We need an AC servo motor for the feed axes of small CNC machines. Our machine-building customers want one standard size they can bolt on and forget, and we expect to sell 100,000 a year. It should give 750 W at 3000 rpm from a 200 V three-phase servo drive, peak at 8.36 N m for up to 3 seconds, and reach 6000 rpm on quick, lightly loaded moves. It needs a built-in 24-bit encoder and an oil seal on the shaft. No brake.

It goes on the usual 80 mm servo mount: square flange, 70 h7 pilot 3 mm high, four M6 bolts on a 90 mm circle, put in from the motor side. The shaft is 19 h6 and 40 mm long, with a keyway for a 6 x 6 key and an M6 thread in its end. A belt pulls 392 N at 35 mm from the mounting face, and there can be 147 N of end thrust. I want 20,000 hours from the bearings at 3000 rpm under that. Keep it within 110 mm behind the mounting face and 2.5 kg without cables, with nothing but the cables more than 65 mm from the shaft axis. Power and encoder get separate plugs, with both cables leaving toward the shaft end. Shops run up to 40 °C and there's coolant everywhere, so IP67 with the plugs on, apart from the shaft opening.

We're motor builders. Our tool room can look after dies and moulds with one side action at most, and all winding has to be done by machine, because we can't find people to put coils in by hand. Repair shops must be able to change both bearings without a soldering iron.

## Design

Positions are measured from the mounting face toward the encoder.

**1. What the loads ask for**

750 W at 3000 rpm is 750 / 314 = 2.39 N m. The shaft seal takes about 0.12 N m more, so the windings have to make 2.51 N m. The rated current is therefore 4.62 A; 4.4 A would leave 2.27 N m at the shaft, or 713 W. The belt load sets the bearings. With bearing centres at 10.2 and 70 mm, the front one carries 392 × (35 + 70) / 59.8 = 688 N and the rear one 296 N. The critical shaft section, for its sharp notch, is the circlip groove, 19 mm across: 392 × 38.2 / 673 = 22 MPa in bending, or 110 MPa with a notch factor of 5, against about 250 MPa for C45 steel in fatigue.

**2. Twelve separate teeth, because hands can't wind this**

A one-piece stator would have to be wound through gaps of about 2 mm between the tooth tips, with a lane left empty for the needle. There is no such lane: 45 turns of 0.8 mm wire, enamel included, need 29 mm² and the insulated half slot has about 30. So each tooth is a separate pack, wound in the open and closed into a ring by tongue and groove.

Twelve teeth face ten poles. The stack is 36 mm long with a 48 mm bore, and rated torque with the seal's drag asks for 2510 / (2π × 24² × 36) = 0.019 N/mm² of shear in the air gap. Cogging repeats every 6°, so the magnets stand in two rows, 3° apart.

A phase has about 0.79 ohm cold and 1.13 ohm at 130 °C, so copper loss is 3 × 4.62² × 1.13 = 72 W. Filled epoxy round the coils carries that heat into the teeth, and they pass it to the frame. Insulation is class F.

**3. A rotor that holds together at 6000 rpm**

Each 4.45 g magnet pulls outward with 0.00445 × 0.0217 × 628² = 38 N. Epoxy holds it at 38 / (11.6 × 18.7) = 0.18 MPa, against 2 MPa allowed, and a glass-fibre wrap closes the rotor at 47 mm, leaving a 0.5 mm running gap. The sheet packs have a tab in a shaft keyway. Drilled brass rings at both ends take balancing putty.

**4. A housing in three lengths**

A cast pot with 2° of draft would lose 1.5 mm a side over the 42 mm middle section, where the wall is only 2 mm at the flats. An extruded 6063 frame has no draft. It stands between two die-cast A380 brackets, centred by spigots and held by four M4 x 65 screws. The screws lie outside the O-rings, so they need no seals. Corner reliefs pass the 10 mm heads of the M6 bolts with about 0.25 mm to spare at nominal size; tolerances must still be added up, and the reliefs deepened if heads touch.

The frame is shrunk 0.06 mm onto the stator. Aluminium outgrows steel, so that fit is gone after 0.06 / (76 × 11×10⁻⁶) = 72 K of warming. Epoxy therefore bonds eleven teeth, and holds 220 N m at 2 MPa. A 2.5 mm dowel in the back of the twelfth backs it up. Peak torque would put 8.36 / 0.038 = 220 N on it: 45 MPa in shear, but its round side meets the groove's flat one along a line only 0.35 mm long, and would dent the sheets. To hold alone it needs a flat side and a deeper groove.

**5. One bearing holds, the other slides**

The shaft needs a 20 mm bearing bore. Thrust plus 60 N of preload is 207 N, so the equivalent load is about 0.56 × 688 + 2 × 207 = 800 N. A light 6004, rated near 10 kN, would last about 11,000 hours. A 6204, rated 12.8 kN, gives (12,800 / 800)³ × 10⁶ / (60 × 3000) = 23,000 hours.

The 6204 locates the shaft both ways: collar and circlip at the inner ring, shoulder and steel retainer at the outer. The potted windings begin 0.7 mm behind the retainer, which leaves no room for screw heads there, so its screws come from the front into threads in the retainer. It is bonded on the bearing so that they can't push it off.

The rear 6202 slides under a wave washer, so heat can't jam the pair. Its seat is a steel bush. A plain aluminium seat would open another 0.03 mm over 80 K and let the ring wear it.

**6. Reading the shaft directly**

The glass code disc sits on the shaft's own end, so the encoder needs no bearings or coupling. A plain hub bore needs play, and play becomes angle error. A 1:10 taper drawn up by an M3 screw has none. The reflective sensor reads across 1.6 mm from the underside of the board, and a moulded base keeps dust off the disc.

**7. A rear end that unplugs**

Soldered phase leads would tie the rear bracket to the windings. Instead the power socket's three long contacts slide into a receptacle on the ring-shaped connection board as the bracket closes. The earth lead ends on bare metal in the same bracket, between serrated washers. Five encoder wires end in a latched plug on the encoder board. The outer cables, 8 and 6.5 mm, both head for the shaft end.

**8. Keeping coolant out**

There is an O-ring at each spigot and socket, a gasket under the encoder cover, sealing screws where the retainer's holes reach the inside, and thread locker round the stator's dowel, whose hole runs through the frame. The FKM shaft seal faces outward. Its estimated drag of 0.12 N m makes 38 W at 3000 rpm, hence the heat-resistant rubber.

**Making it**

- Brackets: die-cast without side cores, then turned, drilled and milled. The power window is milled, which saves a slide.
- Frame: extruded, sawn, bored, drilled, painted.
- Stator and rotor sheets: stamped from varnished strip, piled up in the die and baked into packs.
- Insulators, encoder base, cover and sockets: moulded in PBT-GF30. Only the cover needs a slide.
- Shaft: turned, knurled, milled, hardened at the seal, ground.
- Retainer: blanked, recessed, tapped, plated. Bush: turned and ground.
- Bought: magnets, bearings, seals, wire, films, resins, contacts, code disc, sensor, plugs and screws.

**Putting it together**

1. Wind the teeth, close the ring, solder on the connection board, shrink on the frame at 160 °C, bond and pot.
2. Build the rotor; fit retainer, bearings and circlip.
3. Press the oil seal into the front bracket, insert the rotor, tighten the retainer screws.
4. Guide the stator over the rotor.
5. Close the rear bracket, with bush, power socket, earth lead and washers already in it, and tighten the body screws.
6. Fit code disc, base and encoder board.
7. Plug in the encoder wires, close the cover, fit the plugs, and store the pole offset.

For service, the motor comes off the machine first, because the body screws enter from the mounting face. The magnets call for a guide when the stator is drawn off. The retainer's bond must be warmed to free the front bearing, and the pole offset is stored anew, because the encoder hub has to come off before the rear bracket.

**Check against the brief**

- 750 W at 3000 rpm: to be tested. The estimate is 2.39 × 4.62 / 4.4 = 2.51 N m at 4.62 A with hot magnets; less 0.12 for the seal, that is 2.39 N m or 750 W, with nothing to spare. A test must show that 4.62 A gives 2.39 N m at the shaft, since the seal's drag is an estimate, and that the winding stays within class F with its copper loss at 72 W.
- 8.36 N m peak: to be tested. The estimate is 8.6 − 0.12 = 8.48 N m at 16.9 A. The power contacts are rated 15 A, so their heating over 3 seconds needs a test too.
- 6000 rpm: to be tested. Back-EMF is about 2.51 / (3 × 4.62) × 628 × √3 = 197 V, so the drive must weaken the field.
- 24 bits: met as resolution. With one reading head, 0.005 mm of disc offset at 15 mm radius still gives 69 arcseconds of error once a turn.
- Mount and shaft end: met as drawn, with pilot 70 h7 x 3, four M6 on 90 mm, shaft 19 h6 x 40, 6 mm keyway and M6 thread. A land round the shaft stands 0.2 mm beyond the pilot; it must go unless the buyer confirms room.
- Bearing life: met by calculation for fatigue, 23,000 hours against 20,000. Grease life beside the warm seal is to be worked out.
- Length behind the face: met, 97 mm of 110. Reach from the axis: met, 58 mm of 65, at the gland nut. Mass: met, 2.2 kg of 2.5.
- Separate plugs, cables toward the shaft end, no brake: met.
- IP67: to be tested.
- 40 °C shop: to be tested. The winding is expected to warm by 80 K at 64 W, so at 4.62 A it comes near 40 + 80 × 72 / 64 = 130 °C, against 155 °C for class F. A 3-second peak can add 3 × 16.9² × 1.13 × 3 / (193 × 0.385) = 39 K and pass that, so the winding must run cooler or the buyer agree to shorter peaks. The encoder's temperature is still to be worked out.
- One side action: met, in the cover's mould. Machine winding: open. In the sloping slot five layers hold 9 + 9 + 9 + 9 + 6 = 42 turns of 45, and the end turns, 3.8 mm high, have no room for a sixth, so slot or wire must change.
- Bearings changed without soldering: met, as phases and encoder unplug.
- 100,000 a year: that is 1.2 million teeth to wind; machine time isn't worked out yet, and it's not costed.

design.py (build123d, millimetres) builds the pieces and their assembly, and ends with product, the parts list, where each made piece names the folder of its shop programs. Its other words: bodies: what moves as one, the first standing still; joins: how the copies of a body hold; joints: a tree, each at 0 in the pose drawn; cables: drawn only; order: each copy with the way it comes from, and how far; show: about six seconds of the product at work; stands: false if it is held, hung or bolted down; mounted: what a wall, door or bench holds; part_of: the larger machine; in_place: wound, tied or threaded where it sits; carries: the load of its use; yearly: how many are made in a year; spec: the ratings, loads, sizes and flows of such a product; drives: what moves each axis; tools: tool points with their payload; tolerances: datums, sizes and fits that matter, by piece. Part 1 of 3:

FILE: design.py
"""AC servo motor: 750 W, 200 V, 3000 rpm, 80 mm flange, 24-bit optical encoder, oil seal, no brake.

The pieces are drawn about the shaft: z runs from the mounting face toward the encoder, and y is up.
"""

import functools
import math

from build123d import *


# Mounting face: 80 mm servo flange, pilot 70 h7, four M6 bolts on PCD 90
FLANGE, FLANGE_T, FLANGE_R = 80, 8, 7
MOUNT_PCD, MOUNT_HOLE = 90, 7
PILOT_D, PILOT_H = 70, 3
RECESS_D, RECESS_Z, BOSS_D = 60, 0.5, 46
SHAFT_HOLE, BOSS_LAND_D, BOSS_LAND_H = 20, 26.5, 0.2
BOSS_HOLE_PITCH, BOSS_THREAD, BOSS_THREAD_DEPTH = 39, 2, 2.5
NOTCH_W, NOTCH_DEPTH, NOTCH_EDGE_R = 8.6, 4.5, 1.2
CHAMFER, EDGE_BREAK = 0.5, 0.3

# Housing
FRAME_Z, REAR_Z, REAR_END, LENGTH = 21.5, 63.5, 78.5, 97
RELIEF, RELIEF_R, BODY_EDGE_R = 13.5, 5.5, 1.5  # room for the head of an ISO 4762 M6 bolt
BODY_SCREW_X, BODY_SCREW_Y = 21.3, 35.6
BODY_SCREW_D, BODY_SCREW_L, BODY_SCREW_HOLE, BODY_THREAD_DEPTH = 4, 65, 4.5, 8.5
FRAME_BORE, FRONT_SEAT_D, REAR_SEAT_D = 76, 75, 76.2  # the stator passes the rear seat and stops on the step behind the front one
SPIGOT_L, SPIGOT_PLAY = 2.5, 0.02  # the spigots have their play once the stator is in
SEAT_OPENING = 0.05  # both seats are bored undersize by what the stator's shrink fit opens them
CORD, CORD_GROOVE_W, CORD_GROOVE_DEPTH = 1, 1.3, 0.75  # O-rings
FRONT_DOWEL, REAR_DOWEL = (-17, -37), (37, -17)
KEY_TOOTH, KEY_Z, KEY_PROUD = 8, 56, 0.8  # a dowel through the frame's underside stands in the groove of this tooth
DOWEL_D, DOWEL_L, DOWEL_DEPTH, DOWEL_PRESS, DOWEL_PLAY = 2.5, 8, 5, 0.02, 0.2

# Die castings
STOCK, OUTER_DRAFT, INNER_DRAFT, CAST_FILLET = 0.5, 1, 2, 1
RIB_T, LOBE_POCKET_X, LOBE_POCKET_Y, LOBE_POCKET_D, CORED_STOCK = 2.5, 21.8, 35.4, 5.2, 0.15
FRONT_ROOM_D, FRONT_ROOM_Z, REAR_ROOM_D, REAR_ROOM_Z = 71, 18.5, 72.4, 70  # so far the room is bored true, to clear the winding resin
FRONT_FLOOR_Z, FRONT_POCKET_Z, FRONT_HUB_D, FRONT_RIB_Z, FRONT_RIBS, RETAINER_BOSS_D = 3.5, 3, 54, 14, 6, 7.5
REAR_FLOOR_Z, REAR_HUB_D, REAR_HUB_Z, REAR_BOSS_Z = 75, 44, 65, 73
REAR_PILOT_D, REAR_PILOT_H, REAR_HOLE = 40, 1.5, 17
COVER_BOSS_Z, TAPPED_BOSS_D = 70.2, 7
EARTH_X, EARTH_Y, EARTH_Z, EARTH_FACE_D = 30, -6, 74, 8  # spot-faced and free of paint

# Bearings and oil seal
FRONT_BEARING, FRONT_BEARING_Z = (20, 47, 14), 3.2  # 6204, located both ways: by shoulder and retainer outside, by collar and circlip inside
REAR_BEARING, REAR_BEARING_Z = (15, 35, 11), 64.5  # 6202, sliding
JOURNAL_PRESS, SLIDING_PLAY, RING_RELIEF_D = 0.01, 0.01, 38  # journals k6; the sliding seat has its play once the bush is pressed in
BUSH_OD, BUSH_L, BUSH_PRESS = 39, 11, 0.06  # steel seat of the sliding bearing; the hub grips even the loosest up to about 120 C
BUSH_GRIP, BUSH_PILOT_D, BUSH_CLOSURE = 6, 38.9, 0.02  # the bush's bore is ground oversize by what the press fit closes it
CIRCLIP_T, CIRCLIP_GROOVE_D, CIRCLIP_GROOVE_W = 1.2, 19, 1.3  # DIN 471 20 x 1.2
CIRCLIP_B, CIRCLIP_LUG, CIRCLIP_HOLE, CIRCLIP_GAP = 2.6, 4, 2, 3.6
WAVE_OD, WAVE_ID, WAVE_T, WAVE_H = 34.6, 29, 0.4, 1.7  # 3.8 high when free, 60 N as fitted
SHIM_OD, SHIM_ID, SHIM_T, SHIM_PLAY = 35, 25, 0.5, 0.2  # DIN 988, between wave washer and aluminium
SEAL_OD, SEAL_W, SEAL_Z = 26, 4, -2.4  # its lip faces outward, against the machine's oil
SEAL_TRACK_D, SEAL_LEAD_Z, SEAL_LEAD_L = 19.9, -2.7, 0.8  # 20 h11, so that the bearing passes without scoring it
RETAINER_OD, RETAINER_ID, RETAINER_T, RETAINER_RECESS, RETAINER_PLAY = 60, 41, 3, 1.7, 0.1
RETAINER_GAP = 0.2  # the retainer stands clear of the hub, so it clamps a bearing of the least width too
RETAINER_PCD, RETAINER_SCREW_D, RETAINER_SCREW_L, RETAINER_DOWEL_ANGLE, M3_HOLE = 53, 3, 18, 30, 3.4

# Shaft: end 19 h6 x 40, keyway for a 6 x 6 key (DIN 6885), centre hole M6 (DIN 332)
SHAFT_D, SHAFT_L = 19, 40
KEYWAY_W, KEYWAY_DEPTH, KEYWAY_L, KEYWAY_TURN = 6, 3.5, 25, -4
TIP_THREAD, TIP_THREAD_DEPTH, TIP_SINK_D = 6, 10, 7.4
COLLAR_D, CORE_SEAT_D, CORE_PRESS, REAR_SHOULDER_D = 26, 22, 0.04, 20  # knurled seat
CORE_KEY_W, CORE_KEY_DEPTH, CORE_TAB_H, CORE_TAB_PLAY = 3, 1.2, 1, 0.05  # a tab in each rotor sheet runs in this keyway
UNDERCUT_W, UNDERCUT_DEPTH = 1.3, 0.2
STUB_D, STUB_TAPER, STUB_END, STUB_THREAD, STUB_THREAD_DEPTH = 10, 1 / 10, 82, 3, 7  # the taper centres the encoder hub without play

# Stator: 12 single teeth, four coils of 45 turns in series a phase, star connected
TEETH, STATOR_BORE, STACK, STATOR_SHEET, SHRINK_FIT = 12, 48, 36, 0.5, 0.06
TOOTH_W, SHOE_X, SHOE_W, YOKE_X, TONGUE_R, TONGUE_AT = 6.8, 24.9, 10.4, 32.9, 0.7, 36.1
BACK_GROOVE_W, BACK_GROOVE_DEPTH, BACK_FLAT, SLOT_BEND_R = 2.6, 1, 0.2, 0.4  # a groove in the back of each tooth feeds adhesive to a flat, or takes the frame's dowel
END_SHEETS, SKIRT_T, SKIRT_PLAY = 5, 0.8, 0.05  # slimmer sheets at both ends of a tooth leave room for the insulators' skirts
LINER_T, LINER_OVERHANG, FLAP_LAP, FLAP_PLAY = 0.125, 2.5, 4, 0.025
CAP_T, CAP_H, CAP_INNER_X, CAP_GAP, FRONT_CAP_R, REAR_CAP_R, MOULD_DRAFT = 1, 5, 24.1, 0.2, 35, 35.5, 0.6
WIRE_D, END_TURN = 0.8, 3.8  # wire of 0.71, with its enamel; five layers
PIN_D, PIN_X, PIN_Y, PIN_DEPTH, PIN_L = 1, 34.05, 2.6, 3, 5.8
WAIST_L, WAIST_DEPTH = 0.8, 0.15  # of every pin that is moulded in
RESIN_ID, RESIN_SKIN, RESIN_FRONT, RESIN_COVER = 48.1, 0.1, 0.3, 1.1  # beside the insulators, before them, and over the connection board
BAND_T = 0.25  # film round the coil pins and the connection board
LINK_BOARD_OD, LINK_BOARD_ID, BOARD_T, PIN_HOLE = 71, 48.4, 1.6, 1.2
FIRST_PINS = {"U": (5, -1), "V": (3, 1), "W": (1, -1)}  # tooth and side of each phase's first pin
RECEPTACLE_Y, RECEPTACLE_SIZE, RECEPTACLE_WALL = 27.5, (12.4, 6, 5.5), 0.5  # on the connection board, under the power socket
RECEPTACLE_PIN_Y, RECEPTACLE_PIN_D, RECEPTACLE_PIN_L, RECEPTACLE_HOLE = 26, 0.8, 1.8, 1  # short pins, since a coil of one phase lies under all three

# Rotor: ten poles in two rows, half a cogging period apart
POLES, ROW_L, ROW_OFFSET, ROTOR_SHEET = 10, 19, 3, 0.5
CORE_D, CORE_RIB_W, CORE_RIB_H = 40.4, 0.6, 0.6
MAGNET_W, MAGNET_L, MAGNET_T, MAGNET_EDGE, BOND_LINE, ROTOR_D = 11.6, 18.7, 3, 2.2, 0.1, 47  # a pocket is 0.4 wider and 0.3 longer than its magnet
BALANCE_D, BALANCE_T, BALANCE_PCD, BALANCE_HOLE = 42, 2, 32, 3

# Encoder
HUB_D, HUB_Z, HUB_FLOOR_Z, HUB_FLANGE_D, HUB_FLANGE_T, HUB_SCREW_L = 14, 76.5, 82.5, 26, 2, 8
DISC_D, DISC_BORE, DISC_T, DISC_Z, DISC_PLAY = 36, 12, 1, 83.5, 0.2  # room to centre the track on the taper, to 0.005, before the adhesive cures
SENSOR_W, SENSOR_H, SENSOR_GAP, TRACK_R = 5, 0.9, 1.6, 15
BASE_WALL, BASE_PLAY, BASE_PCD, BASE_BOSS_D, BASE_HOLE = 2, 0.15, 48, 6, 2.7
BASE_SCREW_D, BASE_SCREW_L, BASE_PEG_D, BASE_PEG_R, BASE_PEG_HOLE = 2.5, 14, 1.3, 21.1, 1.5
ENCODER_BOARD_D, ENCODER_BOARD_HOLE = 54, 7
HEADER_X, HEADER_Y, HEADER_W, HEADER_L, HEADER_H, HEADER_PITCH = -10, -17, 9.5, 4.1, 4.2, 1.25  # JST GH, five ways
HEADER_WALL, HEADER_PLUG_L, SIGNAL_WIRE_D = 0.6, 5.7, 0.8

# Encoder cover
GASKET_T, GASKET_GAP, GASKET_W, GASKET_PAD_D = 2, 1.5, 3.5, 12  # 50 Shore A; the thinnest sheet in the widest gap is still squeezed 0.2
COVER_W, COVER_WALL, COVER_DRAFT, COVER_EDGE_R = 79.5, 2, 1.5, 1.2
COVER_SCREW_AT, COVER_SCREW_D, COVER_SCREW_L, COVER_THREAD_DEPTH = 24, 3, 10, 6
COVER_SEAT_Z, COVER_POCKET_D, COVER_BOSS_D = 83.5, 6.4, 10
SLEEVE_D, SLEEVE_HOLE, SLEEVE_DEPTH = 5.3, 5.5, 0.8  # the sleeves locate the cover and limit the gasket's squeeze
INSERT_D, INSERT_L, INSERT_HOLE_DEPTH, INSERT_BOSS_D = 3, 4, 5, 6

# Sockets, each drawn standing on its seat with +y toward the shaft end
SOCKET_T, SOCKET_WALL, SOCKET_PLAY, SOCKET_SCREW_D, M2_HOLE = 2, 1, 0.1, 2, 2.2
SOCKET_KEY_W, SOCKET_KEY_PROUD = 1.6, 0.8  # a reversed plug stands on the key, too high for its screws to reach
SOCKET_CORD, SOCKET_GROOVE_W, SOCKET_GROOVE_DEPTH, CONTACT_SETBACK = 1.5, 1.9, 1.15, 1
SOCKET_SCREW_L, SINK_D = 5, 4.5
POWER_SEAT_Y, POWER_Z, POWER_FLANGE, POWER_WINDOW = 39.5, 71.2, (38.4, 14), (17, 7, 2.6)
POWER_NECK, POWER_SHROUD, POWER_WAYS, POWER_PITCH, POWER_PIN_D = 3.2, 6, 4, 4, 1.5  # U, V, W, earth
POWER_FIX_X, POWER_FIX_DEPTH = 12.8, 3.7
POWER_TAIL, TONGUE_L, TONGUE_T = 14, 8.6, 3.1  # a tongue encloses the three phase tails as far as the receptacle; bare, they are 3 or more from the casting
EARTH_TAIL, EARTH_SETBACK = 6.5, 0.3  # the earth contact meets its plug first
SIGNAL_X, SIGNAL_SEAT_Y, SIGNAL_Z, SIGNAL_FLANGE, SIGNAL_WINDOW = -2, 39.1, 90, (27, 11), (14, 5.4, 2)
SIGNAL_NECK, SIGNAL_TAIL, SIGNAL_SHROUD, SIGNAL_WAYS, SIGNAL_PITCH, SIGNAL_PIN_D = 3, 5, 4, 5, 2.2, 1  # 5 V, 0 V, data pair, shield

# Power plug
PLUG_W, PLUG_L, PLUG_TOP, PLUG_BEVEL, PLUG_EDGE_R = 28.4, 19.3, 17.8, 3, 0.8
PLUG_EAR_L, PLUG_EAR_TOP, PLUG_FOOT_TOP, PLUG_SCREW_X = 6.4, 8.3, 3, 16.7
PLUG_SCREW_L, PLUG_THREAD_DEPTH = 12, 4.5
PLUG_RIM, PLUG_WINDOW_X, PLUG_WINDOW_DEPTH, EAR_WINDOW = 1.6, 5.5, 3, 3
GLAND_X, GLAND_Z, GLAND_D, BARREL_L, BARREL_X, BARREL_W = -8.5, 9.7, 17, 7, -7.7, 18.6
NUT_RIBBED_L, NUT_HEX_L, NUT_AF, NUT_FLUTES, NUT_TURN = 8, 5.5, 14.5, 18, 10
GLAND_THREAD, GLAND_THREAD_L = 13, 6
POWER_CABLE_D, SIGNAL_CABLE_D = 8, 6.5

# Encoder plug
SIGNAL_PLUG_W, SIGNAL_PLUG_TOP, SIGNAL_EAR_TOP, SIGNAL_SCREW_X, SIGNAL_SCREW_Y, SIGNAL_SCREW_L = 16.4, 9, 6.2, 10.6, 2.6, 10
BOOT_X, BOOT_Z, BOOT_D, BOOT_DEPTH = -18.5, 4.8, 8.4, 3

# Fasteners: pitch and tap drill; head diameter, head height and drive size
PITCH = {2: 0.4, 2.5: 0.45, 3: 0.5, 4: 0.7, 6: 1}
TAP_DRILL = {2: 1.6, 2.5: 2.05, 3: 2.5, 4: 3.3, 6: 5}
PAN_HEAD = {2: (4, 1.6, 2.2), 2.5: (5, 2.1, 2.9), 3: (5.6, 2.4, 3.2)}
CAP_HEAD = (7, 4, 3)
DRILL_POINT, THREAD_RUNOUT = 140, 1.75  # run-out in pitches
LUG_D, LUG_HOLE, LUG_T, LUG_NECK, LUG_BARREL_D, LUG_BARREL_L, EARTH_SCREW_D, EARTH_SCREW_L = 5.7, 3.2, 0.75, 4.2, 3.3, 4.8, 3, 6
LOCK_WASHER_OD, LOCK_WASHER_ID, LOCK_WASHER_T, LOCK_WASHER_TEETH = 6, 3.2, 0.4, 9  # DIN 6798 A
EARTH_LEAD_D, EARTH_LANE_R, EARTH_TURN = 1.5, 28.2, 105

# Sizes that follow from those above
FRONT_SEAT_BORE, REAR_SEAT_BORE = FRONT_SEAT_D - SEAT_OPENING, REAR_SEAT_D - SEAT_OPENING
STACK_Z = (FRAME_Z + REAR_Z - STACK) / 2
STACK_MIDDLE, STACK_END = STACK_Z + STACK / 2, STACK_Z + STACK
ROTOR_Z = (FRAME_Z + REAR_Z) / 2 - ROW_L
ROTOR_END = ROTOR_Z + 2 * ROW_L
STATOR_SHEETS, ROW_SHEETS = round(STACK / STATOR_SHEET) - 2 * END_SHEETS, round(ROW_L / ROTOR_SHEET)
BOND_R = CORE_D / 2 + CORE_RIB_H + BOND_LINE
HALF_SLOT = math.radians(180 / TEETH)
END_PACK = END_SHEETS * STATOR_SHEET
SKIRT_L = END_PACK - 2 * SKIRT_PLAY
COIL_GAP = 4 * (LINER_T + FLAP_PLAY)
LAND_Z = -PILOT_H - BOSS_LAND_H
CIRCLIP_GROOVE_Z = FRONT_BEARING_Z - CIRCLIP_GROOVE_W
COLLAR_Z = FRONT_BEARING_Z + FRONT_BEARING[2]
RETAINER_Z = COLLAR_Z - RETAINER_RECESS
FRONT_HUB_Z = RETAINER_Z - RETAINER_GAP
WAVE_Z = REAR_BEARING_Z + REAR_BEARING[2]
REAR_SEAT_Z = WAVE_Z + WAVE_H + SHIM_T
LINK_BOARD_Z = STACK_END + CAP_H + WIRE_D
RECEPTACLE_Z = LINK_BOARD_Z + BOARD_T
RESIN_END = RECEPTACLE_Z + RESIN_COVER
ENCODER_BOARD_Z = DISC_Z + DISC_T + SENSOR_GAP + SENSOR_H
COVER_Z = REAR_END + GASKET_GAP
COIL_X0, COIL_X1 = SHOE_X + LINER_T, YOKE_X - LINER_T
ON_BASE = (Align.CENTER, Align.CENTER, Align.MIN)


def polar(radius, degrees):
    return radius * math.cos(math.radians(degrees)), radius * math.sin(math.radians(degrees))


def turned(point, degrees):
    return tuple(Vector(point).rotate(Axis.Z, degrees))[:2]


def lean(depth, degrees):
    return depth * math.tan(math.radians(degrees))


def row(count, pitch):
    return [(k - (count - 1) / 2) * pitch for k in range(count)]


def stub_r(z):
    return (STUB_D - STUB_TAPER * (z - WAVE_Z)) / 2


def in_slot(x, off):
    """The point at x that lies so far off the slot's centre line, toward the tooth."""
    return x, x * math.tan(HALF_SLOT) - off / math.cos(HALF_SLOT)


MOUNT_HOLES = [polar(MOUNT_PCD / 2, 45 + 90 * k) for k in range(4)]
BODY_SCREWS = [turned((-BODY_SCREW_X, BODY_SCREW_Y), 90 * k) for k in range(4)]
LOBE_POCKETS = [turned((LOBE_POCKET_X, LOBE_POCKET_Y), 90 * k) for k in range(4)]
RETAINER_SCREWS = [polar(RETAINER_PCD / 2, 90 + 120 * k) for k in range(3)]
RETAINER_DOWEL = polar(RETAINER_PCD / 2, RETAINER_DOWEL_ANGLE)
BOSS_HOLES = [(x, 0) for x in row(2, BOSS_HOLE_PITCH)]
BASE_SCREWS = [polar(BASE_PCD / 2, 30 + 120 * k) for k in range(3)]
BASE_PEGS = [(x, 0) for x in row(2, 2 * BASE_PEG_R)]
COVER_SCREWS = [turned((COVER_SCREW_AT, COVER_SCREW_AT), 90 * k) for k in range(4)]
TOOTH_ANGLES = [360 / TEETH * k for k in range(TEETH)]
COIL_PINS = {(k, side): turned((PIN_X, side * PIN_Y), a) for k, a in enumerate(TOOTH_ANGLES) for side in (-1, 1)}
*PHASE_XS, EARTH_CONTACT_X = row(POWER_WAYS, POWER_PITCH)
RECEPTACLE_PINS = {phase: (x, RECEPTACLE_PIN_Y) for phase, x in zip(FIRST_PINS, PHASE_XS)}
BONDED_TEETH = [k for k in range(TEETH) if k != KEY_TOOTH]
KEY_AXIS = Plane(origin=(*polar(FRAME_BORE / 2 - KEY_PROUD, TOOTH_ANGLES[KEY_TOOTH]), KEY_Z), z_dir=(*polar(1, TOOTH_ANGLES[KEY_TOOTH]), 0))
SIGNAL_PLUG_SCREWS = [(side * SIGNAL_SCREW_X, side * SIGNAL_SCREW_Y) for side in (-1, 1)]
SIGNAL_SOCKET_SCREWS = [(x, -y) for x, y in SIGNAL_PLUG_SCREWS]
POWER_PLUG_SCREWS, POWER_SOCKET_SCREWS = [(x, 0) for x in row(2, 2 * PLUG_SCREW_X)], [(x, 0) for x in row(2, 2 * POWER_FIX_X)]
POWER_SEAT = Plane(origin=(0, POWER_SEAT_Y, POWER_Z), x_dir=(1, 0, 0), z_dir=(0, 1, 0))
SIGNAL_SEAT = Plane(origin=(SIGNAL_X, SIGNAL_SEAT_Y, SIGNAL_Z), x_dir=(1, 0, 0), z_dir=(0, 1, 0))


# Sketches and cutters that several pieces share


def half_section(*points):
    """A face through (radius, z) points, to be revolved about z; a third number rounds that corner."""
    with BuildSketch(Plane.XZ) as section:
        with BuildLine():
            Polyline(*[p[:2] for p in points], close=True)
        make_face()
        for r, z, radius in (p for p in points if len(p) == 3):
            fillet(section.vertices().sort_by_distance((r, z, 0))[0], radius)
    return section.sketch


def body_outline(z, width=FLANGE, inset=0, edge_r=BODY_EDGE_R):
    """The square of the housing with its four corner reliefs; inset moves every side inward."""
    relief = RELIEF + RELIEF_R
    with BuildSketch(Plane.XY.offset(z)) as outline:
        Rectangle(width - 2 * inset, width - 2 * inset)
        with GridLocations(width - RELIEF + RELIEF_R, width - RELIEF + RELIEF_R, 2, 2):
            RectangleRounded(relief + 2 * inset, relief + 2 * inset, RELIEF_R + inset, mode=Mode.SUBTRACT)
        fillet([v for v in outline.vertices() if max(abs(v.X), abs(v.Y)) > width / 2 - inset - 0.01], edge_r)
    return outline.sketch


def drill_depth(d, depth):
    """The full-diameter depth of the tap drill under a blind thread."""
    return round(depth + THREAD_RUNOUT * PITCH[d], 1)


def blind_hole(d, depth):
    """A drilled hole with its point, from z = 0 down."""
    with BuildPart() as hole:
        revolve(half_section((0, 0), (d / 2, 0), (d / 2, -depth), (0, -depth - lean(d / 2, 90 - DRILL_POINT / 2))), Axis.Z)
    return hole.part


def tapped_hole(d, depth):
    """A blind thread at its major diameter over its tap drill, from z = 0 down."""
    with BuildPart() as hole:
        add(blind_hole(TAP_DRILL[d], drill_depth(d, depth)))
        with Locations((0, 0, -depth)):
            Cylinder(d / 2, depth, align=ON_BASE)
    return hole.part


def core_pin(d, depth):
    """A tapered pin of a die with a rounded tip, from z = 0 down."""
    with BuildPart() as pin:
        revolve(half_section((0, 0), (d / 2, 0), (d / 2 - lean(depth, INNER_DRAFT), -depth, CAST_FILLET), (0, -depth)), Axis.Z)
    return pin.part


def facing_front(points, z):
    """Places on a face that looks toward the shaft end."""
    return [Location((x, y, z), (180, 0, 0)) for x, y in points]


def facing_rear(points, z):
    return [Location((x, y, z)) for x, y in points]


def spigot_sizes(seat_d):
    """The radii of the spigot that goes into this seat, and of its O-ring groove."""
    return (seat_d - SPIGOT_PLAY) / 2, seat_d / 2 - CORD_GROOVE_DEPTH


def spigot_cut(z, way, seat_d, room_d, room_z):
    """What is turned away round a bracket's spigot: joint face, O-ring groove, lead-in, end, and the mouth of the room."""
    (r, root), room = spigot_sizes(seat_d), way * (room_z - z)
    points = [(FLANGE, 0), (root, 0), (root, CORD_GROOVE_W), (r, CORD_GROOVE_W), (r, SPIGOT_L - EDGE_BREAK), (r - EDGE_BREAK, SPIGOT_L),
              (room_d / 2, SPIGOT_L), (room_d / 2, room), (room_d / 2 - 1, room), (room_d / 2 - 1, SPIGOT_L + 1), (FLANGE, SPIGOT_L + 1)]
    return half_section(*[(x, z + way * h) for x, h in points])


# Housing


def screw_notch():
    """Open to the flange's top edge, with a rounded mouth."""
    width = NOTCH_W + 2 * lean(NOTCH_DEPTH + STOCK, INNER_DRAFT)
    with BuildSketch() as notch:
        with Locations((-BODY_SCREW_X, BODY_SCREW_Y)):
            Circle(width / 2)
            Rectangle(width, NOTCH_W, align=(Align.CENTER, Align.MIN))
        with Locations((-BODY_SCREW_X, FLANGE / 2)):
            Rectangle(2 * NOTCH_W, NOTCH_W, align=(Align.CENTER, Align.MIN))
        fillet([v for v in notch.vertices() if abs(v.Y - FLANGE / 2) < 0.01 and abs(v.X + BODY_SCREW_X) < width / 2 + 0.01], NOTCH_EDGE_R)
    return notch.sketch


@functools.cache
def front_casting():
    """The front bracket as it leaves the die, parted at the back of the flange."""
    nose, hub_end, rim_end = -PILOT_H - STOCK, FRONT_HUB_Z + STOCK, FRAME_Z + SPIGOT_L + STOCK
    slope = lean(PILOT_H + STOCK, 2 * INNER_DRAFT)
    pilot, recess, boss = PILOT_D / 2 + STOCK, RECESS_D / 2 - STOCK, BOSS_D / 2 + STOCK
    bore, seal, hole = FRONT_BEARING[1] / 2 - STOCK / 2, SEAL_OD / 2 - STOCK, SHAFT_HOLE / 2 - STOCK
    room, spigot = (FRONT_ROOM_D - STOCK) / 2, FRONT_SEAT_D / 2 + STOCK
    with BuildPart() as casting:
        with BuildSketch(Plane.XY.offset(FLANGE_T)):
            RectangleRounded(FLANGE, FLANGE, FLANGE_R)
        extrude(amount=-FLANGE_T - STOCK, taper=OUTER_DRAFT)
        extrude(body_outline(FLANGE_T), amount=FRAME_Z + STOCK - FLANGE_T, taper=OUTER_DRAFT)
        # pilot ring and spigot
        revolve(half_section((0, nose), (pilot, nose), (pilot + slope, -STOCK, STOCK), (pilot + 2, -STOCK), (pilot + 2, 0), (0, 0)), Axis.Z)
        revolve(half_section((0, FRAME_Z), (spigot + slope, FRAME_Z), (spigot, rim_end), (0, rim_end)), Axis.Z)
        # recess between pilot ring and boss
        revolve(half_section((boss, nose), (recess, nose), (recess - slope, RECESS_Z - STOCK, CAST_FILLET),
                             (boss + slope, RECESS_Z - STOCK, CAST_FILLET)), Axis.Z, mode=Mode.SUBTRACT)
        # room for the end turns, round the bearing hub
        revolve(half_section(
            (0, rim_end), (room, rim_end), (room - lean(rim_end - FRONT_FLOOR_Z, INNER_DRAFT), FRONT_FLOOR_Z, CAST_FILLET),
            (FRONT_HUB_D / 2 + lean(hub_end - FRONT_FLOOR_Z, INNER_DRAFT), FRONT_FLOOR_Z, CAST_FILLET), (FRONT_HUB_D / 2, hub_end),
            (bore, hub_end), (bore - lean(FRONT_BEARING[2], INNER_DRAFT), FRONT_BEARING_Z + STOCK, CAST_FILLET),
            (RING_RELIEF_D / 2 - STOCK, FRONT_BEARING_Z + STOCK), (RING_RELIEF_D / 2 - STOCK - slope, SEAL_Z + SEAL_W + STOCK, CAST_FILLET),
            (seal, SEAL_Z + SEAL_W + STOCK), (seal - slope, SEAL_Z + STOCK, CAST_FILLET), (hole, SEAL_Z + STOCK),
            (hole - slope, nose), (0, nose)), Axis.Z, mode=Mode.SUBTRACT)
        # ribs, and bosses for the retainer's screws and dowel
        with BuildSketch(Plane.XY.offset(FRONT_FLOOR_Z)):
            with PolarLocations((FRONT_HUB_D + FRONT_ROOM_D) / 4, FRONT_RIBS):
                Rectangle((FRONT_ROOM_D - FRONT_HUB_D) / 2 + 2, RIB_T + 2 * lean(FRONT_RIB_Z - FRONT_FLOOR_Z, INNER_DRAFT))
        extrude(amount=FRONT_RIB_Z - FRONT_FLOOR_Z, taper=INNER_DRAFT)
        with BuildSketch(Plane.XY.offset(FRONT_FLOOR_Z)):
            with Locations(*RETAINER_SCREWS, RETAINER_DOWEL):
                Circle(RETAINER_BOSS_D / 2)
        extrude(amount=hub_end - FRONT_FLOOR_Z, taper=INNER_DRAFT)
        revolve(half_section((0, hub_end), (bore, hub_end), (bore - lean(FRONT_BEARING[2], INNER_DRAFT), FRONT_BEARING_Z + STOCK, CAST_FILLET),
                             (0, FRONT_BEARING_Z + STOCK)), Axis.Z, mode=Mode.SUBTRACT)
        # notches for the heads of the body screws
        with BuildSketch(Plane.XY.offset(-STOCK)):
            with PolarLocations(0, 4):
                add(screw_notch())
        extrude(amount=NOTCH_DEPTH + STOCK, taper=INNER_DRAFT, mode=Mode.SUBTRACT)
        # cored holes, and pockets in the four lobes that have no screw
        with Locations(*facing_rear(MOUNT_HOLES, FLANGE_T)):
            add(core_pin(MOUNT_HOLE - 2 * CORED_STOCK, FLANGE_T + 2), mode=Mode.SUBTRACT)
        with Locations(*facing_rear(BODY_SCREWS, FRAME_Z + STOCK)):
            add(core_pin(BODY_SCREW_HOLE - 2 * CORED_STOCK, FRAME_Z), mode=Mode.SUBTRACT)
        with Locations(*facing_rear(LOBE_POCKETS, FRAME_Z + STOCK)):
            add(core_pin(LOBE_POCKET_D, FRAME_Z + STOCK - FRONT_POCKET_Z), mode=Mode.SUBTRACT)
    return casting.part


def make_front_bracket():
    pilot, recess, boss, bore = PILOT_D / 2, RECESS_D / 2, BOSS_D / 2, FRONT_BEARING[1] / 2
    nose, hub_end, seal_end = -PILOT_H, FRONT_HUB_Z, SEAL_Z + SEAL_W
    with BuildPart() as bracket:
        add(front_casting())
        # mounting face, pilot, recess, and the boss with its land
        revolve(half_section(
            (0, nose - 1), (FLANGE, nose - 1), (FLANGE, 0), (pilot, 0), (pilot, nose + CHAMFER), (pilot - CHAMFER, nose), (recess + CHAMFER, nose),
            (recess, nose + CHAMFER), (recess, RECESS_Z), (boss, RECESS_Z), (boss, nose + CHAMFER), (boss - CHAMFER, nose),
            (BOSS_LAND_D / 2 + 2 * BOSS_LAND_H, nose), (BOSS_LAND_D / 2, LAND_Z), (0, LAND_Z)), Axis.Z, mode=Mode.SUBTRACT)
        # shaft hole, seal bore, relief for inner ring and circlip, bearing seat and hub face
        revolve(half_section(
            (0, LAND_Z), (SHAFT_HOLE / 2, LAND_Z), (SHAFT_HOLE / 2, SEAL_Z), (SEAL_OD / 2, SEAL_Z), (SEAL_OD / 2, seal_end - EDGE_BREAK),
            (SEAL_OD / 2 + EDGE_BREAK, seal_end), (RING_RELIEF_D / 2, seal_end), (RING_RELIEF_D / 2, FRONT_BEARING_Z), (bore, FRONT_BEARING_Z),
            (bore, hub_end - CHAMFER), (bore + CHAMFER, hub_end), (FRONT_ROOM_D / 2 - 3.5, hub_end),
            (FRONT_ROOM_D / 2 - 3.5, hub_end + 1), (0, hub_end + 1)), Axis.Z, mode=Mode.SUBTRACT)
        revolve(spigot_cut(FRAME_Z, 1, FRONT_SEAT_D, FRONT_ROOM_D, FRONT_ROOM_Z), Axis.Z, mode=Mode.SUBTRACT)
        with Locations(*facing_front(MOUNT_HOLES, 0)):
            CounterSinkHole(MOUNT_HOLE / 2, MOUNT_HOLE / 2 + EDGE_BREAK, FLANGE_T, counter_sink_angle=90)
        with Locations(*BODY_SCREWS):
            Hole(BODY_SCREW_HOLE / 2)
        with Locations(*RETAINER_SCREWS):
            Hole(M3_HOLE / 2)
        with Locations(*facing_front(BOSS_HOLES, nose)):
            add(tapped_hole(BOSS_THREAD, BOSS_THREAD_DEPTH), mode=Mode.SUBTRACT)
            CounterSinkHole(BOSS_THREAD / 2, BOSS_THREAD / 2 + EDGE_BREAK, BOSS_THREAD_DEPTH, counter_sink_angle=90)
        with Locations(*facing_rear([RETAINER_DOWEL], hub_end)):
            add(blind_hole(DOWEL_D - DOWEL_PRESS, DOWEL_DEPTH + 1), mode=Mode.SUBTRACT)
        with Locations(*facing_rear([FRONT_DOWEL], FRAME_Z)):
            add(blind_hole(DOWEL_D + DOWEL_PLAY, DOWEL_L - DOWEL_DEPTH + 1), mode=Mode.SUBTRACT)
    return bracket.part


def make_frame():
    bore, front, rear = FRAME_BORE / 2, FRONT_SEAT_BORE / 2, REAR_SEAT_BORE / 2
    with BuildPart() as frame:
        extrude(body_outline(FRAME_Z), amount=REAR_Z - FRAME_Z)
        # front seat, shoulder with its undercut, stator bore, lead-in and rear seat
        revolve(half_section(
            (0, FRAME_Z), (front + EDGE_BREAK, FRAME_Z), (front, FRAME_Z + EDGE_BREAK), (front, STACK_Z), (bore + UNDERCUT_DEPTH, STACK_Z),
            (bore + UNDERCUT_DEPTH, STACK_Z + UNDERCUT_W), (bore, STACK_Z + UNDERCUT_W), (bore, STACK_END), (rear, STACK_END + EDGE_BREAK),
            (rear, REAR_Z - EDGE_BREAK), (rear + EDGE_BREAK, REAR_Z), (0, REAR_Z)), Axis.Z, mode=Mode.SUBTRACT)
        with Locations(KEY_AXIS):
            Cylinder((DOWEL_D - DOWEL_PRESS) / 2, 2 * DOWEL_L, align=ON_BASE, mode=Mode.SUBTRACT)
        with Locations(*BODY_SCREWS):
            Hole(BODY_SCREW_HOLE / 2)
        with Locations(*facing_front([FRONT_DOWEL], FRAME_Z), *facing_rear([REAR_DOWEL], REAR_Z)):
            add(blind_hole(DOWEL_D - DOWEL_PRESS, DOWEL_DEPTH + 1), mode=Mode.SUBTRACT)
    return frame.part


@functools.cache
def rear_casting():
    """The rear bracket as it leaves the die, parted at its joint face."""
    face, end, rim_end, hub_end = REAR_Z - STOCK, REAR_END + STOCK, REAR_Z - SPIGOT_L - STOCK, REAR_HUB_Z - STOCK
    slope, pilot, tail = lean(SPIGOT_L, 2 * INNER_DRAFT), REAR_PILOT_D / 2 + STOCK, REAR_END + REAR_PILOT_H + STOCK
    bore, step, bore_end, hole = (BUSH_OD - STOCK) / 2, REAR_HUB_Z + BUSH_L - STOCK, REAR_SEAT_Z - STOCK, REAR_HOLE / 2 - STOCK
    room, spigot, pocket = (REAR_ROOM_D - STOCK) / 2, REAR_SEAT_D / 2 + STOCK, SHIM_OD / 2 - STOCK
    with BuildPart() as casting:
        extrude(body_outline(face), amount=end - face, taper=OUTER_DRAFT)
        revolve(half_section((0, rim_end), (spigot, rim_end), (spigot + slope, face), (0, face)), Axis.Z)
        revolve(half_section((0, REAR_END), (pilot + 2, REAR_END), (pilot + 2, end), (pilot + slope, end, STOCK), (pilot, tail), (0, tail)), Axis.Z)
        # room for end turns, connection board and earth lead, round the bearing hub
        revolve(half_section(
            (0, rim_end), (room, rim_end), (room - lean(REAR_FLOOR_Z - rim_end, INNER_DRAFT), REAR_FLOOR_Z, CAST_FILLET),
            (REAR_HUB_D / 2 + lean(REAR_FLOOR_Z - hub_end, INNER_DRAFT), REAR_FLOOR_Z, CAST_FILLET), (REAR_HUB_D / 2, hub_end),
            (bore, hub_end), (bore - lean(BUSH_L, INNER_DRAFT), step, CAST_FILLET), (pocket, step), (pocket - slope, bore_end, CAST_FILLET),
            (hole, bore_end), (hole - slope, tail), (0, tail)), Axis.Z, mode=Mode.SUBTRACT)
        # bosses for the screws of cover, encoder and earth lead
        for points, top in ((COVER_SCREWS, COVER_BOSS_Z), (BASE_SCREWS, REAR_BOSS_Z), ([(EARTH_X, EARTH_Y)], EARTH_Z - STOCK)):
            with BuildSketch(Plane.XY.offset(REAR_FLOOR_Z)):
                with Locations(*points):
                    Circle(TAPPED_BOSS_D / 2)
            extrude(amount=top - REAR_FLOOR_Z, taper=2 * INNER_DRAFT)
        # cored holes for the body screws' threads, and pockets in the other four lobes
        with Locations(*facing_front(BODY_SCREWS, face)):
            add(core_pin(TAP_DRILL[BODY_SCREW_D] - CORED_STOCK, drill_depth(BODY_SCREW_D, BODY_THREAD_DEPTH) + STOCK), mode=Mode.SUBTRACT)
        with Locations(*facing_front(LOBE_POCKETS, face)):
            add(core_pin(LOBE_POCKET_D, REAR_FLOOR_Z - face), mode=Mode.SUBTRACT)
    return casting.part


def make_rear_bracket():
    bore, step, pocket, bore_end = BUSH_OD / 2, REAR_HUB_Z + BUSH_L, (SHIM_OD + SHIM_PLAY) / 2, REAR_SEAT_Z
    pilot, tail = REAR_PILOT_D / 2, REAR_END + REAR_PILOT_H
    with BuildPart() as bracket:
        add(rear_casting())
        revolve(spigot_cut(REAR_Z, -1, REAR_SEAT_D, REAR_ROOM_D, REAR_ROOM_Z), Axis.Z, mode=Mode.SUBTRACT)
        # hub face, seat of the bush, pocket of the wave washer, shaft hole, pilot for the encoder and gasket face
        revolve(half_section(
            (0, REAR_HUB_Z - 1), (REAR_HUB_D / 2 + 1, REAR_HUB_Z - 1), (REAR_HUB_D / 2 + 1, REAR_HUB_Z), (bore + CHAMFER, REAR_HUB_Z), (bore, REAR_HUB_Z + CHAMFER),
            (bore, step), (pocket, step), (pocket, bore_end), (REAR_HOLE / 2, bore_end), (REAR_HOLE / 2, tail), (pilot - EDGE_BREAK, tail),
            (pilot, tail - EDGE_BREAK), (pilot, REAR_END), (FLANGE, REAR_END), (FLANGE, tail + 1), (0, tail + 1)), Axis.Z, mode=Mode.SUBTRACT)
        with Locations(*facing_front(BODY_SCREWS, REAR_Z)):
            add(tapped_hole(BODY_SCREW_D, BODY_THREAD_DEPTH), mode=Mode.SUBTRACT)
        with Locations(*facing_front([REAR_DOWEL], REAR_Z)):
            add(blind_hole(DOWEL_D + DOWEL_PLAY, DOWEL_L - DOWEL_DEPTH + 1), mode=Mode.SUBTRACT)
        with Locations(*facing_rear(COVER_SCREWS, REAR_END)):
            add(tapped_hole(COVER_SCREW_D, COVER_THREAD_DEPTH), mode=Mode.SUBTRACT)
            Hole(SLEEVE_HOLE / 2, SLEEVE_DEPTH)
        with Locations(*BASE_SCREWS):
            Hole(BASE_SCREW_D / 2, LENGTH)
        with Locations(*facing_front([(EARTH_X, EARTH_Y)], EARTH_Z)):
            Cylinder(EARTH_FACE_D / 2, 2 * STOCK, align=ON_BASE, mode=Mode.SUBTRACT)
            Hole(EARTH_SCREW_D / 2, LENGTH)
        # seat and window for the power socket
        with BuildSketch(POWER_SEAT):
            Rectangle(POWER_FLANGE[0] + 4 * SOCKET_PLAY, 2 * POWER_FLANGE[1])
        extrude(amount=1, mode=Mode.SUBTRACT)
        with BuildSketch(POWER_SEAT):
            RectangleRounded(*POWER_WINDOW)
        extrude(amount=-2 * POWER_NECK, mode=Mode.SUBTRACT)
        for points, depth in ((POWER_SOCKET_SCREWS, POWER_FIX_DEPTH), (POWER_PLUG_SCREWS, PLUG_THREAD_DEPTH)):
            with Locations(POWER_SEAT):
                with Locations(*points):
                    add(tapped_hole(SOCKET_SCREW_D, depth), mode=Mode.SUBTRACT)
    return bracket.part


def make_bearing_bush():
    """Tight only in the free end of the hub; its pilot stands clear where the bracket's floor stiffens the hub, so the bore closes evenly."""
    outside, pilot, bore = (BUSH_OD + BUSH_PRESS) / 2, BUSH_PILOT_D / 2, (REAR_BEARING[1] + SLIDING_PLAY + BUSH_CLOSURE) / 2
    with BuildPart() as bush:
        revolve(half_section((bore + CHAMFER, 0), (outside, 0), (outside, BUSH_GRIP), (pilot, BUSH_GRIP + CHAMFER), (pilot, BUSH_L - CHAMFER),
                             (pilot - CHAMFER, BUSH_L), (bore, BUSH_L), (bore, CHAMFER)), Axis.Z)
    return bush.part


def cover_room():
    """The inside of the encoder cover, round its screw pillars and the bosses of its inserts."""
    ceiling = LENGTH - COVER_WALL
    with BuildPart() as room:
        extrude(body_outline(COVER_Z, COVER_W, COVER_WALL, 1), amount=ceiling - COVER_Z, taper=COVER_DRAFT)
        with Locations(*facing_rear(COVER_SCREWS, COVER_Z)):
            Cone(COVER_BOSS_D / 2, COVER_BOSS_D / 2 + lean(ceiling - COVER_Z, OUTER_DRAFT), ceiling - COVER_Z, align=ON_BASE, mode=Mode.SUBTRACT)
        with BuildSketch(Plane.XY.offset(ceiling)):
            with Locations((SIGNAL_X, SIGNAL_SEAT_Y - 1)):
                with GridLocations(2 * SIGNAL_SCREW_X, 0, 2, 1):
                    RectangleRounded(INSERT_BOSS_D, 2 * INSERT_HOLE_DEPTH, 1.5)
        extrude(amount=SIGNAL_Z - SIGNAL_SCREW_Y - INSERT_BOSS_D / 2 - ceiling, taper=OUTER_DRAFT, mode=Mode.SUBTRACT)
    return room.part


def cover_side_core(reach=1):
    """Seat, window and insert holes for the encoder socket: what the mould's slide forms."""
    with BuildPart() as core:
        with BuildSketch(SIGNAL_SEAT):
            RectangleRounded(SIGNAL_FLANGE[0] + 4 * SOCKET_PLAY, SIGNAL_FLANGE[1] + 4 * SOCKET_PLAY, 2)
        extrude(amount=reach, taper=-COVER_DRAFT)
        with BuildSketch(SIGNAL_SEAT):
            RectangleRounded(*SIGNAL_WINDOW)
        extrude(amount=-SIGNAL_NECK)
        with BuildSketch(SIGNAL_SEAT):
            with Locations(*SIGNAL_PLUG_SCREWS, *SIGNAL_SOCKET_SCREWS):
                Circle(INSERT_D / 2)
        extrude(amount=-INSERT_HOLE_DEPTH)
    return core.part


def make_encoder_cover():
    with BuildPart() as cover:
        extrude(body_outline(COVER_Z, COVER_W, edge_r=COVER_WALL), amount=LENGTH - COVER_Z, taper=COVER_DRAFT)
        fillet(cover.edges().group_by(Axis.Z)[-1], COVER_EDGE_R)
        add(cover_room(), mode=Mode.SUBTRACT)
        with Locations(*facing_rear(COVER_SCREWS, REAR_END - SLEEVE_DEPTH)):
            Cylinder(SLEEVE_D / 2, SLEEVE_DEPTH + GASKET_GAP, align=ON_BASE)
        with Locations(*facing_rear(COVER_SCREWS, COVER_SEAT_Z)):
            Cone(COVER_POCKET_D / 2, COVER_POCKET_D / 2 + lean(LENGTH - COVER_SEAT_Z, OUTER_DRAFT), LENGTH - COVER_SEAT_Z, align=ON_BASE, mode=Mode.SUBTRACT)
            Hole(M3_HOLE / 2, COVER_SEAT_Z - REAR_END + SLEEVE_DEPTH)
        add(cover_side_core(), mode=Mode.SUBTRACT)
    return cover.part


def make_cover_gasket():
    with BuildPart() as gasket:
        extrude(body_outline(0, COVER_W - 2 * SOCKET_PLAY, edge_r=COVER_WALL), amount=GASKET_T)
        with BuildSketch() as opening:
            add(body_outline(0, COVER_W, GASKET_W, 1))
            with Locations(*COVER_SCREWS):
                Circle(GASKET_PAD_D / 2, mode=Mode.SUBTRACT)
            fillet([v for v in opening.vertices() if min(math.dist((v.X, v.Y), p) for p in COVER_SCREWS) < GASKET_PAD_D / 2 + 0.01], 1)
            with Locations(*COVER_SCREWS):
                Circle(SLEEVE_HOLE / 2)
        extrude(amount=GASKET_T, mode=Mode.SUBTRACT)
    return gasket.part


def make_bearing_retainer():
    """A ring that is bonded on the front bearing by its recess; a dowel in the bracket brings its threads in line with the screws."""
    with BuildPart() as retainer:
        with BuildSketch():
            Circle(RETAINER_OD / 2)
            Circle(RETAINER_ID / 2, mode=Mode.SUBTRACT)
        extrude(amount=RETAINER_T)
        recess = (FRONT_BEARING[1] + RETAINER_PLAY) / 2
        revolve(half_section((0, 0), (recess + EDGE_BREAK, 0), (recess, EDGE_BREAK), (recess, RETAINER_RECESS), (0, RETAINER_RECESS)), Axis.Z, mode=Mode.SUBTRACT)
        with Locations(*RETAINER_SCREWS):
            Hole(RETAINER_SCREW_D / 2)
        with Locations(RETAINER_DOWEL):
            Hole((DOWEL_D + DOWEL_PLAY) / 2)
    return retainer.part


# Stator


def back_groove():
    with BuildSketch() as groove:
        with Locations((FRAME_BORE / 2, 0)):
            RectangleRounded(2 * BACK_GROOVE_DEPTH, BACK_GROOVE_W, EDGE_BREAK)
            Rectangle(2 * BACK_FLAT, SHOE_W)
    return groove.sketch


def tooth_outline(end=False):
    """One twelfth of the stator, its tooth along x, with a tongue on one side of the yoke and a groove on the other.
    An end sheet has no shoe, and stands back from the slot by the thickness of a skirt."""
    flank, yoke, inside = TOOTH_W / 2 - end * SKIRT_T, YOKE_X + end * SKIRT_T, SHOE_X - 3
    tip = [(inside, flank)] if end else [(inside, SHOE_W / 2), (SHOE_X, SHOE_W / 2), (SHOE_X, flank)]
    half = [*tip, (yoke, flank), in_slot(yoke, 0), in_slot(FRAME_BORE, 0)]
    with BuildSketch() as tooth:
        Circle((FRAME_BORE + SHRINK_FIT) / 2)
        Circle(STATOR_BORE / 2, mode=Mode.SUBTRACT)
        Polygon(*[(x, -y) for x, y in half], *half[::-1], align=None, mode=Mode.INTERSECT)
        fillet([v for v in tooth.vertices() if abs(v.Y) < SHOE_W / 2 + 0.01], SLOT_BEND_R)
        with Locations(polar(TONGUE_AT, 180 / TEETH)):
            Circle(TONGUE_R)
        with Locations(polar(TONGUE_AT, -180 / TEETH)):
            Circle(TONGUE_R, mode=Mode.SUBTRACT)
        add(back_groove(), mode=Mode.SUBTRACT)
    return tooth.sketch


def make_stator_sheet():
    with BuildPart() as sheet:
        extrude(tooth_outline(), amount=STATOR_SHEET)
    return sheet.part


def make_stator_end_sheet():
    with BuildPart() as sheet:
        extrude(tooth_outline(end=True), amount=STATOR_SHEET)
    return sheet.part


def make_stator_adhesive():
    """Runs down the groove and creeps over the flat, and so bonds the back of one tooth to the frame."""
    with BuildPart() as bead:
        with BuildSketch():
            add(back_groove())
            Circle(FRAME_BORE / 2, mode=Mode.INTERSECT)
        extrude(amount=STACK)
    return bead.part


def make_slot_liner():
    """A film round one side of the coil; z = 0 is the middle of the stack. Its two flaps are folded over each other after winding, and part the phases.
    It lies on the skirts of both insulators, and runs on along their cheeks."""
    flank, outer, inner = TOOTH_W / 2, FLAP_PLAY, 2 * FLAP_PLAY + LINER_T
    lap_from, lap_to = ((SHOE_X + YOKE_X) / 2 + x for x in row(2, FLAP_LAP))
    with BuildPart() as liner:
        with BuildSketch() as wrap:
            Polygon((SHOE_X, flank), (YOKE_X, flank), in_slot(YOKE_X, outer), in_slot(lap_from, outer), in_slot(lap_from, outer + LINER_T),
                    in_slot(COIL_X1, outer + LINER_T), (COIL_X1, flank + LINER_T), (COIL_X0, flank + LINER_T), in_slot(COIL_X0, inner + LINER_T),
                    in_slot(lap_to, inner + LINER_T), in_slot(lap_to, inner), in_slot(SHOE_X, inner), align=None)
            fillet(wrap.vertices().group_by(Axis.Y)[1], SLOT_BEND_R - LINER_T)
            fillet(wrap.vertices().group_by(Axis.Y)[0], SLOT_BEND_R)
        extrude(amount=STACK / 2 + LINER_OVERHANG, both=True)
        # notches where the wire turns over the saddles
        with Locations(Location(), Rotation(0, 180, 0) * Location((-SHOE_X - YOKE_X, 0, 0))):
            with Locations(((SHOE_X + YOKE_X) / 2, flank, STACK / 2 + CAP_T - SKIRT_T)):
                Box(2 * (YOKE_X - SHOE_X), 3 * SLOT_BEND_R, LINER_OVERHANG, align=ON_BASE, mode=Mode.SUBTRACT)
    return liner.part

def insulator_body(outer_r):
    """Saddle, the two cheeks that hold the end turns, and a skirt down each side of the end sheets; z = 0 lies on the stack."""
    middle, depth = (SHOE_X + YOKE_X) / 2, YOKE_X - SHOE_X
    half = [in_slot(CAP_INNER_X, CAP_GAP / 2), in_slot(FRAME_BORE / 2, CAP_GAP / 2)]
    with BuildSketch() as sector:
        Polygon(*[(x, -y) for x, y in half], *half[::-1], align=None)
        Circle(outer_r, mode=Mode.INTERSECT)
    with BuildPart() as body:
        with BuildSketch():
            add(sector.sketch)
            with Locations((middle, 0)):
                Rectangle(depth, FRAME_BORE, mode=Mode.SUBTRACT)
        extrude(amount=CAP_H, taper=MOULD_DRAFT)
        with BuildSketch(Plane.YZ.offset(SHOE_X - SKIRT_T / 2)) as saddle:
            Rectangle(TOOTH_W, CAP_T, align=(Align.CENTER, Align.MIN))
            fillet(saddle.vertices().group_by(Axis.Y)[-1], SKIRT_T)
        extrude(amount=depth + SKIRT_T)
        with BuildSketch() as skirts:
            add(sector.sketch)
            Rectangle(2 * (YOKE_X + SKIRT_T), FRAME_BORE, mode=Mode.INTERSECT)
            Rectangle(FRAME_BORE, TOOTH_W - 2 * SKIRT_T, mode=Mode.SUBTRACT)
            fillet(skirts.vertices().group_by(Axis.X)[-1].filter_by_position(Axis.Y, -TOOTH_W / 2, TOOTH_W / 2), SLOT_BEND_R + SKIRT_PLAY)
            with Locations(*[(middle, y) for y in row(2, TOOTH_W + depth)]):
                Rectangle(depth, depth, mode=Mode.SUBTRACT)
        extrude(amount=-SKIRT_L)
    return body.part


def make_front_insulator():
    with BuildPart() as insulator:
        add(insulator_body(FRONT_CAP_R))
    return insulator.part


PIN_PLACES = [Location((PIN_X, y, CAP_H - PIN_DEPTH)) for y in (-PIN_Y, PIN_Y)]


def make_rear_insulator():
    """With a thicker outer cheek, which is moulded over the coil's two pins."""
    with BuildPart() as insulator:
        add(insulator_body(REAR_CAP_R))
        with Locations(*PIN_PLACES):
            add(make_coil_pin(), mode=Mode.SUBTRACT)
    return insulator.part


def coil_body():
    """The outside of a coil, with its two ends wrapped round the pins; z = 0 is the middle of the stack."""
    length, top = STACK + 2 * (CAP_T + END_TURN), STACK / 2 + CAP_H
    with BuildPart() as body:
        for x in (COIL_X0, COIL_X1):
            with BuildSketch(Plane.YZ.offset(x)):
                RectangleRounded(2 * in_slot(x, COIL_GAP / 2)[1], length, END_TURN)
        loft(ruled=True)
        for y in (PIN_Y, -PIN_Y):
            with Locations((COIL_X1 - 2 * WIRE_D, y, top - WIRE_D)):
                Cylinder(WIRE_D / 2, WIRE_D, align=ON_BASE)
            with BuildSketch(Plane.XY.offset(top)):
                SlotCenterPoint(((COIL_X1 - 2 * WIRE_D + PIN_X) / 2, y), (PIN_X, y), WIRE_D)
                with Locations((PIN_X, y)):
                    Circle(PIN_D / 2 + WIRE_D)
            extrude(amount=WIRE_D)
    return body.part


def make_coil():
    # The turns are one body
    with BuildPart() as coil:
        add(coil_body())
        with BuildSketch(Plane.YZ.offset(COIL_X0)):
            RectangleRounded(TOOTH_W + 2 * LINER_T, STACK + 2 * CAP_T, SKIRT_T)
        extrude(amount=COIL_X1 - COIL_X0, mode=Mode.SUBTRACT)
        chamfer([e for face in coil.faces().filter_by(Axis.X) for wire in face.inner_wires() for e in wire.edges()], SLOT_BEND_R / 2)
        with Locations((PIN_X, PIN_Y), (PIN_X, -PIN_Y)):
            Hole(PIN_D / 2)
    return coil.part


def make_pin(d, length):
    with BuildPart() as pin:
        Cylinder(d / 2, length, align=ON_BASE)
        chamfer(pin.edges().filter_by(GeomType.CIRCLE), d / 10)
    return pin.part


def waisted_pin(d, length, waist_z):
    with BuildPart() as pin:
        add(make_pin(d, length))
        with BuildSketch(Plane.XY.offset(waist_z)):
            Circle(d)
            Circle(d / 2 - WAIST_DEPTH, mode=Mode.SUBTRACT)
        extrude(amount=WAIST_L / 2, both=True, mode=Mode.SUBTRACT)
    return pin.part


def make_coil_pin():
    return waisted_pin(PIN_D, PIN_L, PIN_DEPTH / 2)


def make_connection_board():
    with BuildPart() as board:
        with BuildSketch():
            Circle(LINK_BOARD_OD / 2)
            Circle(LINK_BOARD_ID / 2, mode=Mode.SUBTRACT)
            with Locations(*COIL_PINS.values()):
                Circle(PIN_HOLE / 2, mode=Mode.SUBTRACT)
            with Locations(*RECEPTACLE_PINS.values()):
                Circle(RECEPTACLE_HOLE / 2, mode=Mode.SUBTRACT)
        extrude(amount=BOARD_T)
    return board.part


def make_board_receptacle():
    """Three walled slots with lead-ins, into which the power socket's tails slide sideways as the rear bracket closes; z = 0 lies on the board."""
    # The floating clips inside it are left solid
    _, depth, height = RECEPTACLE_SIZE
    half, floor = POWER_PIN_D / 2, POWER_Z - RECEPTACLE_Z - POWER_PIN_D
    flank = [(half, floor), (half, height - CHAMFER), (half + CHAMFER, height)]
    with BuildPart() as receptacle:
        with Locations((PHASE_XS[1], RECEPTACLE_Y)):
            Box(*RECEPTACLE_SIZE, align=ON_BASE)
        with BuildSketch(Plane.XZ.offset(-RECEPTACLE_Y - depth / 2)):
            with Locations(*[(x, 0) for x in PHASE_XS]):
                Polygon(*flank, *[(-x, z) for x, z in flank[::-1]], align=None)
        extrude(amount=depth - RECEPTACLE_WALL, mode=Mode.SUBTRACT)
        with Locations(*facing_front(RECEPTACLE_PINS.values(), 0)):
            Cylinder(RECEPTACLE_PIN_D / 2, RECEPTACLE_PIN_L, align=ON_BASE)
    return receptacle.part


def make_insulating_band():
    # The lap of its two ends is left out
    bore = 2 * (REAR_CAP_R + RESIN_SKIN)
    return make_washer(bore + 2 * BAND_T, bore, RESIN_END - STACK_END)


def make_winding_resin():
    """Fills the slots, and encloses the end turns, the coil pins and the whole connection board."""
    front, front_r, rear_r = STACK_Z - CAP_H - RESIN_FRONT, FRONT_CAP_R + RESIN_SKIN, REAR_CAP_R + RESIN_SKIN
    with BuildPart(mode=Mode.PRIVATE) as wound_tooth:
        extrude(tooth_outline(), amount=STACK / 2, both=True)
        with BuildSketch():
            half = [in_slot(SHOE_X, FLAP_PLAY), in_slot(YOKE_X, FLAP_PLAY)]
            Polygon(*[(x, -y) for x, y in half], *half[::-1], align=None)
        extrude(amount=STACK / 2 + LINER_OVERHANG, both=True)
        for places, outer_r in ((facing_front([(0, 0)], -STACK / 2), FRONT_CAP_R), (facing_rear([(0, 0)], STACK / 2), REAR_CAP_R)):
            with Locations(*places):
                add(insulator_body(outer_r))
        add(coil_body())
        with Locations(*[(PIN_X, y, STACK / 2 + CAP_H - PIN_DEPTH) for y in (PIN_Y, -PIN_Y)]):
            Cylinder(PIN_D / 2, PIN_L, align=ON_BASE)
    with BuildPart() as resin:
        revolve(half_section((RESIN_ID / 2, front), (front_r, front), (front_r, STACK_MIDDLE), (rear_r, STACK_MIDDLE), (rear_r, RESIN_END),
                             (RESIN_ID / 2, RESIN_END)), Axis.Z)
        with Locations((0, 0, LINK_BOARD_Z)):
            add(make_washer(LINK_BOARD_OD, LINK_BOARD_ID, BOARD_T), mode=Mode.SUBTRACT)
        with Locations((0, 0, RECEPTACLE_Z)):
            add(make_board_receptacle(), mode=Mode.SUBTRACT)
        with Locations((0, 0, STACK_MIDDLE)):
            with PolarLocations(0, TEETH):
                add(wound_tooth.part, mode=Mode.SUBTRACT)
    return resin.solids().sort_by(SortBy.VOLUME)[-1]


# Rotor


def shaft_profile():
    """(radius, z) from the tip to the encoder end."""
    r, front, rear = SHAFT_D / 2, (FRONT_BEARING[0] + JOURNAL_PRESS) / 2, (REAR_BEARING[0] + JOURNAL_PRESS) / 2
    track, collar, seat, shoulder = SEAL_TRACK_D / 2, COLLAR_D / 2, (CORE_SEAT_D + CORE_PRESS) / 2, REAR_SHOULDER_D / 2
    seat_end, stub_end = ROTOR_END + BALANCE_T, STUB_END - CHAMFER
    return [(r - CHAMFER, -SHAFT_L), (r, CHAMFER - SHAFT_L), (r, SEAL_LEAD_Z), (track, SEAL_LEAD_Z + SEAL_LEAD_L), (track, FRONT_BEARING_Z),
            (front, FRONT_BEARING_Z + CHAMFER), (front, COLLAR_Z), (collar - EDGE_BREAK, COLLAR_Z), (collar, COLLAR_Z + EDGE_BREAK),
            (collar, ROTOR_Z - BALANCE_T), (seat, ROTOR_Z - BALANCE_T), (seat, seat_end), (shoulder, REAR_BEARING_Z), (rear, REAR_BEARING_Z),
            (rear, WAVE_Z - CHAMFER), (rear - CHAMFER, WAVE_Z), (stub_r(WAVE_Z), WAVE_Z), (stub_r(stub_end), stub_end), (stub_r(stub_end) - CHAMFER, STUB_END)]
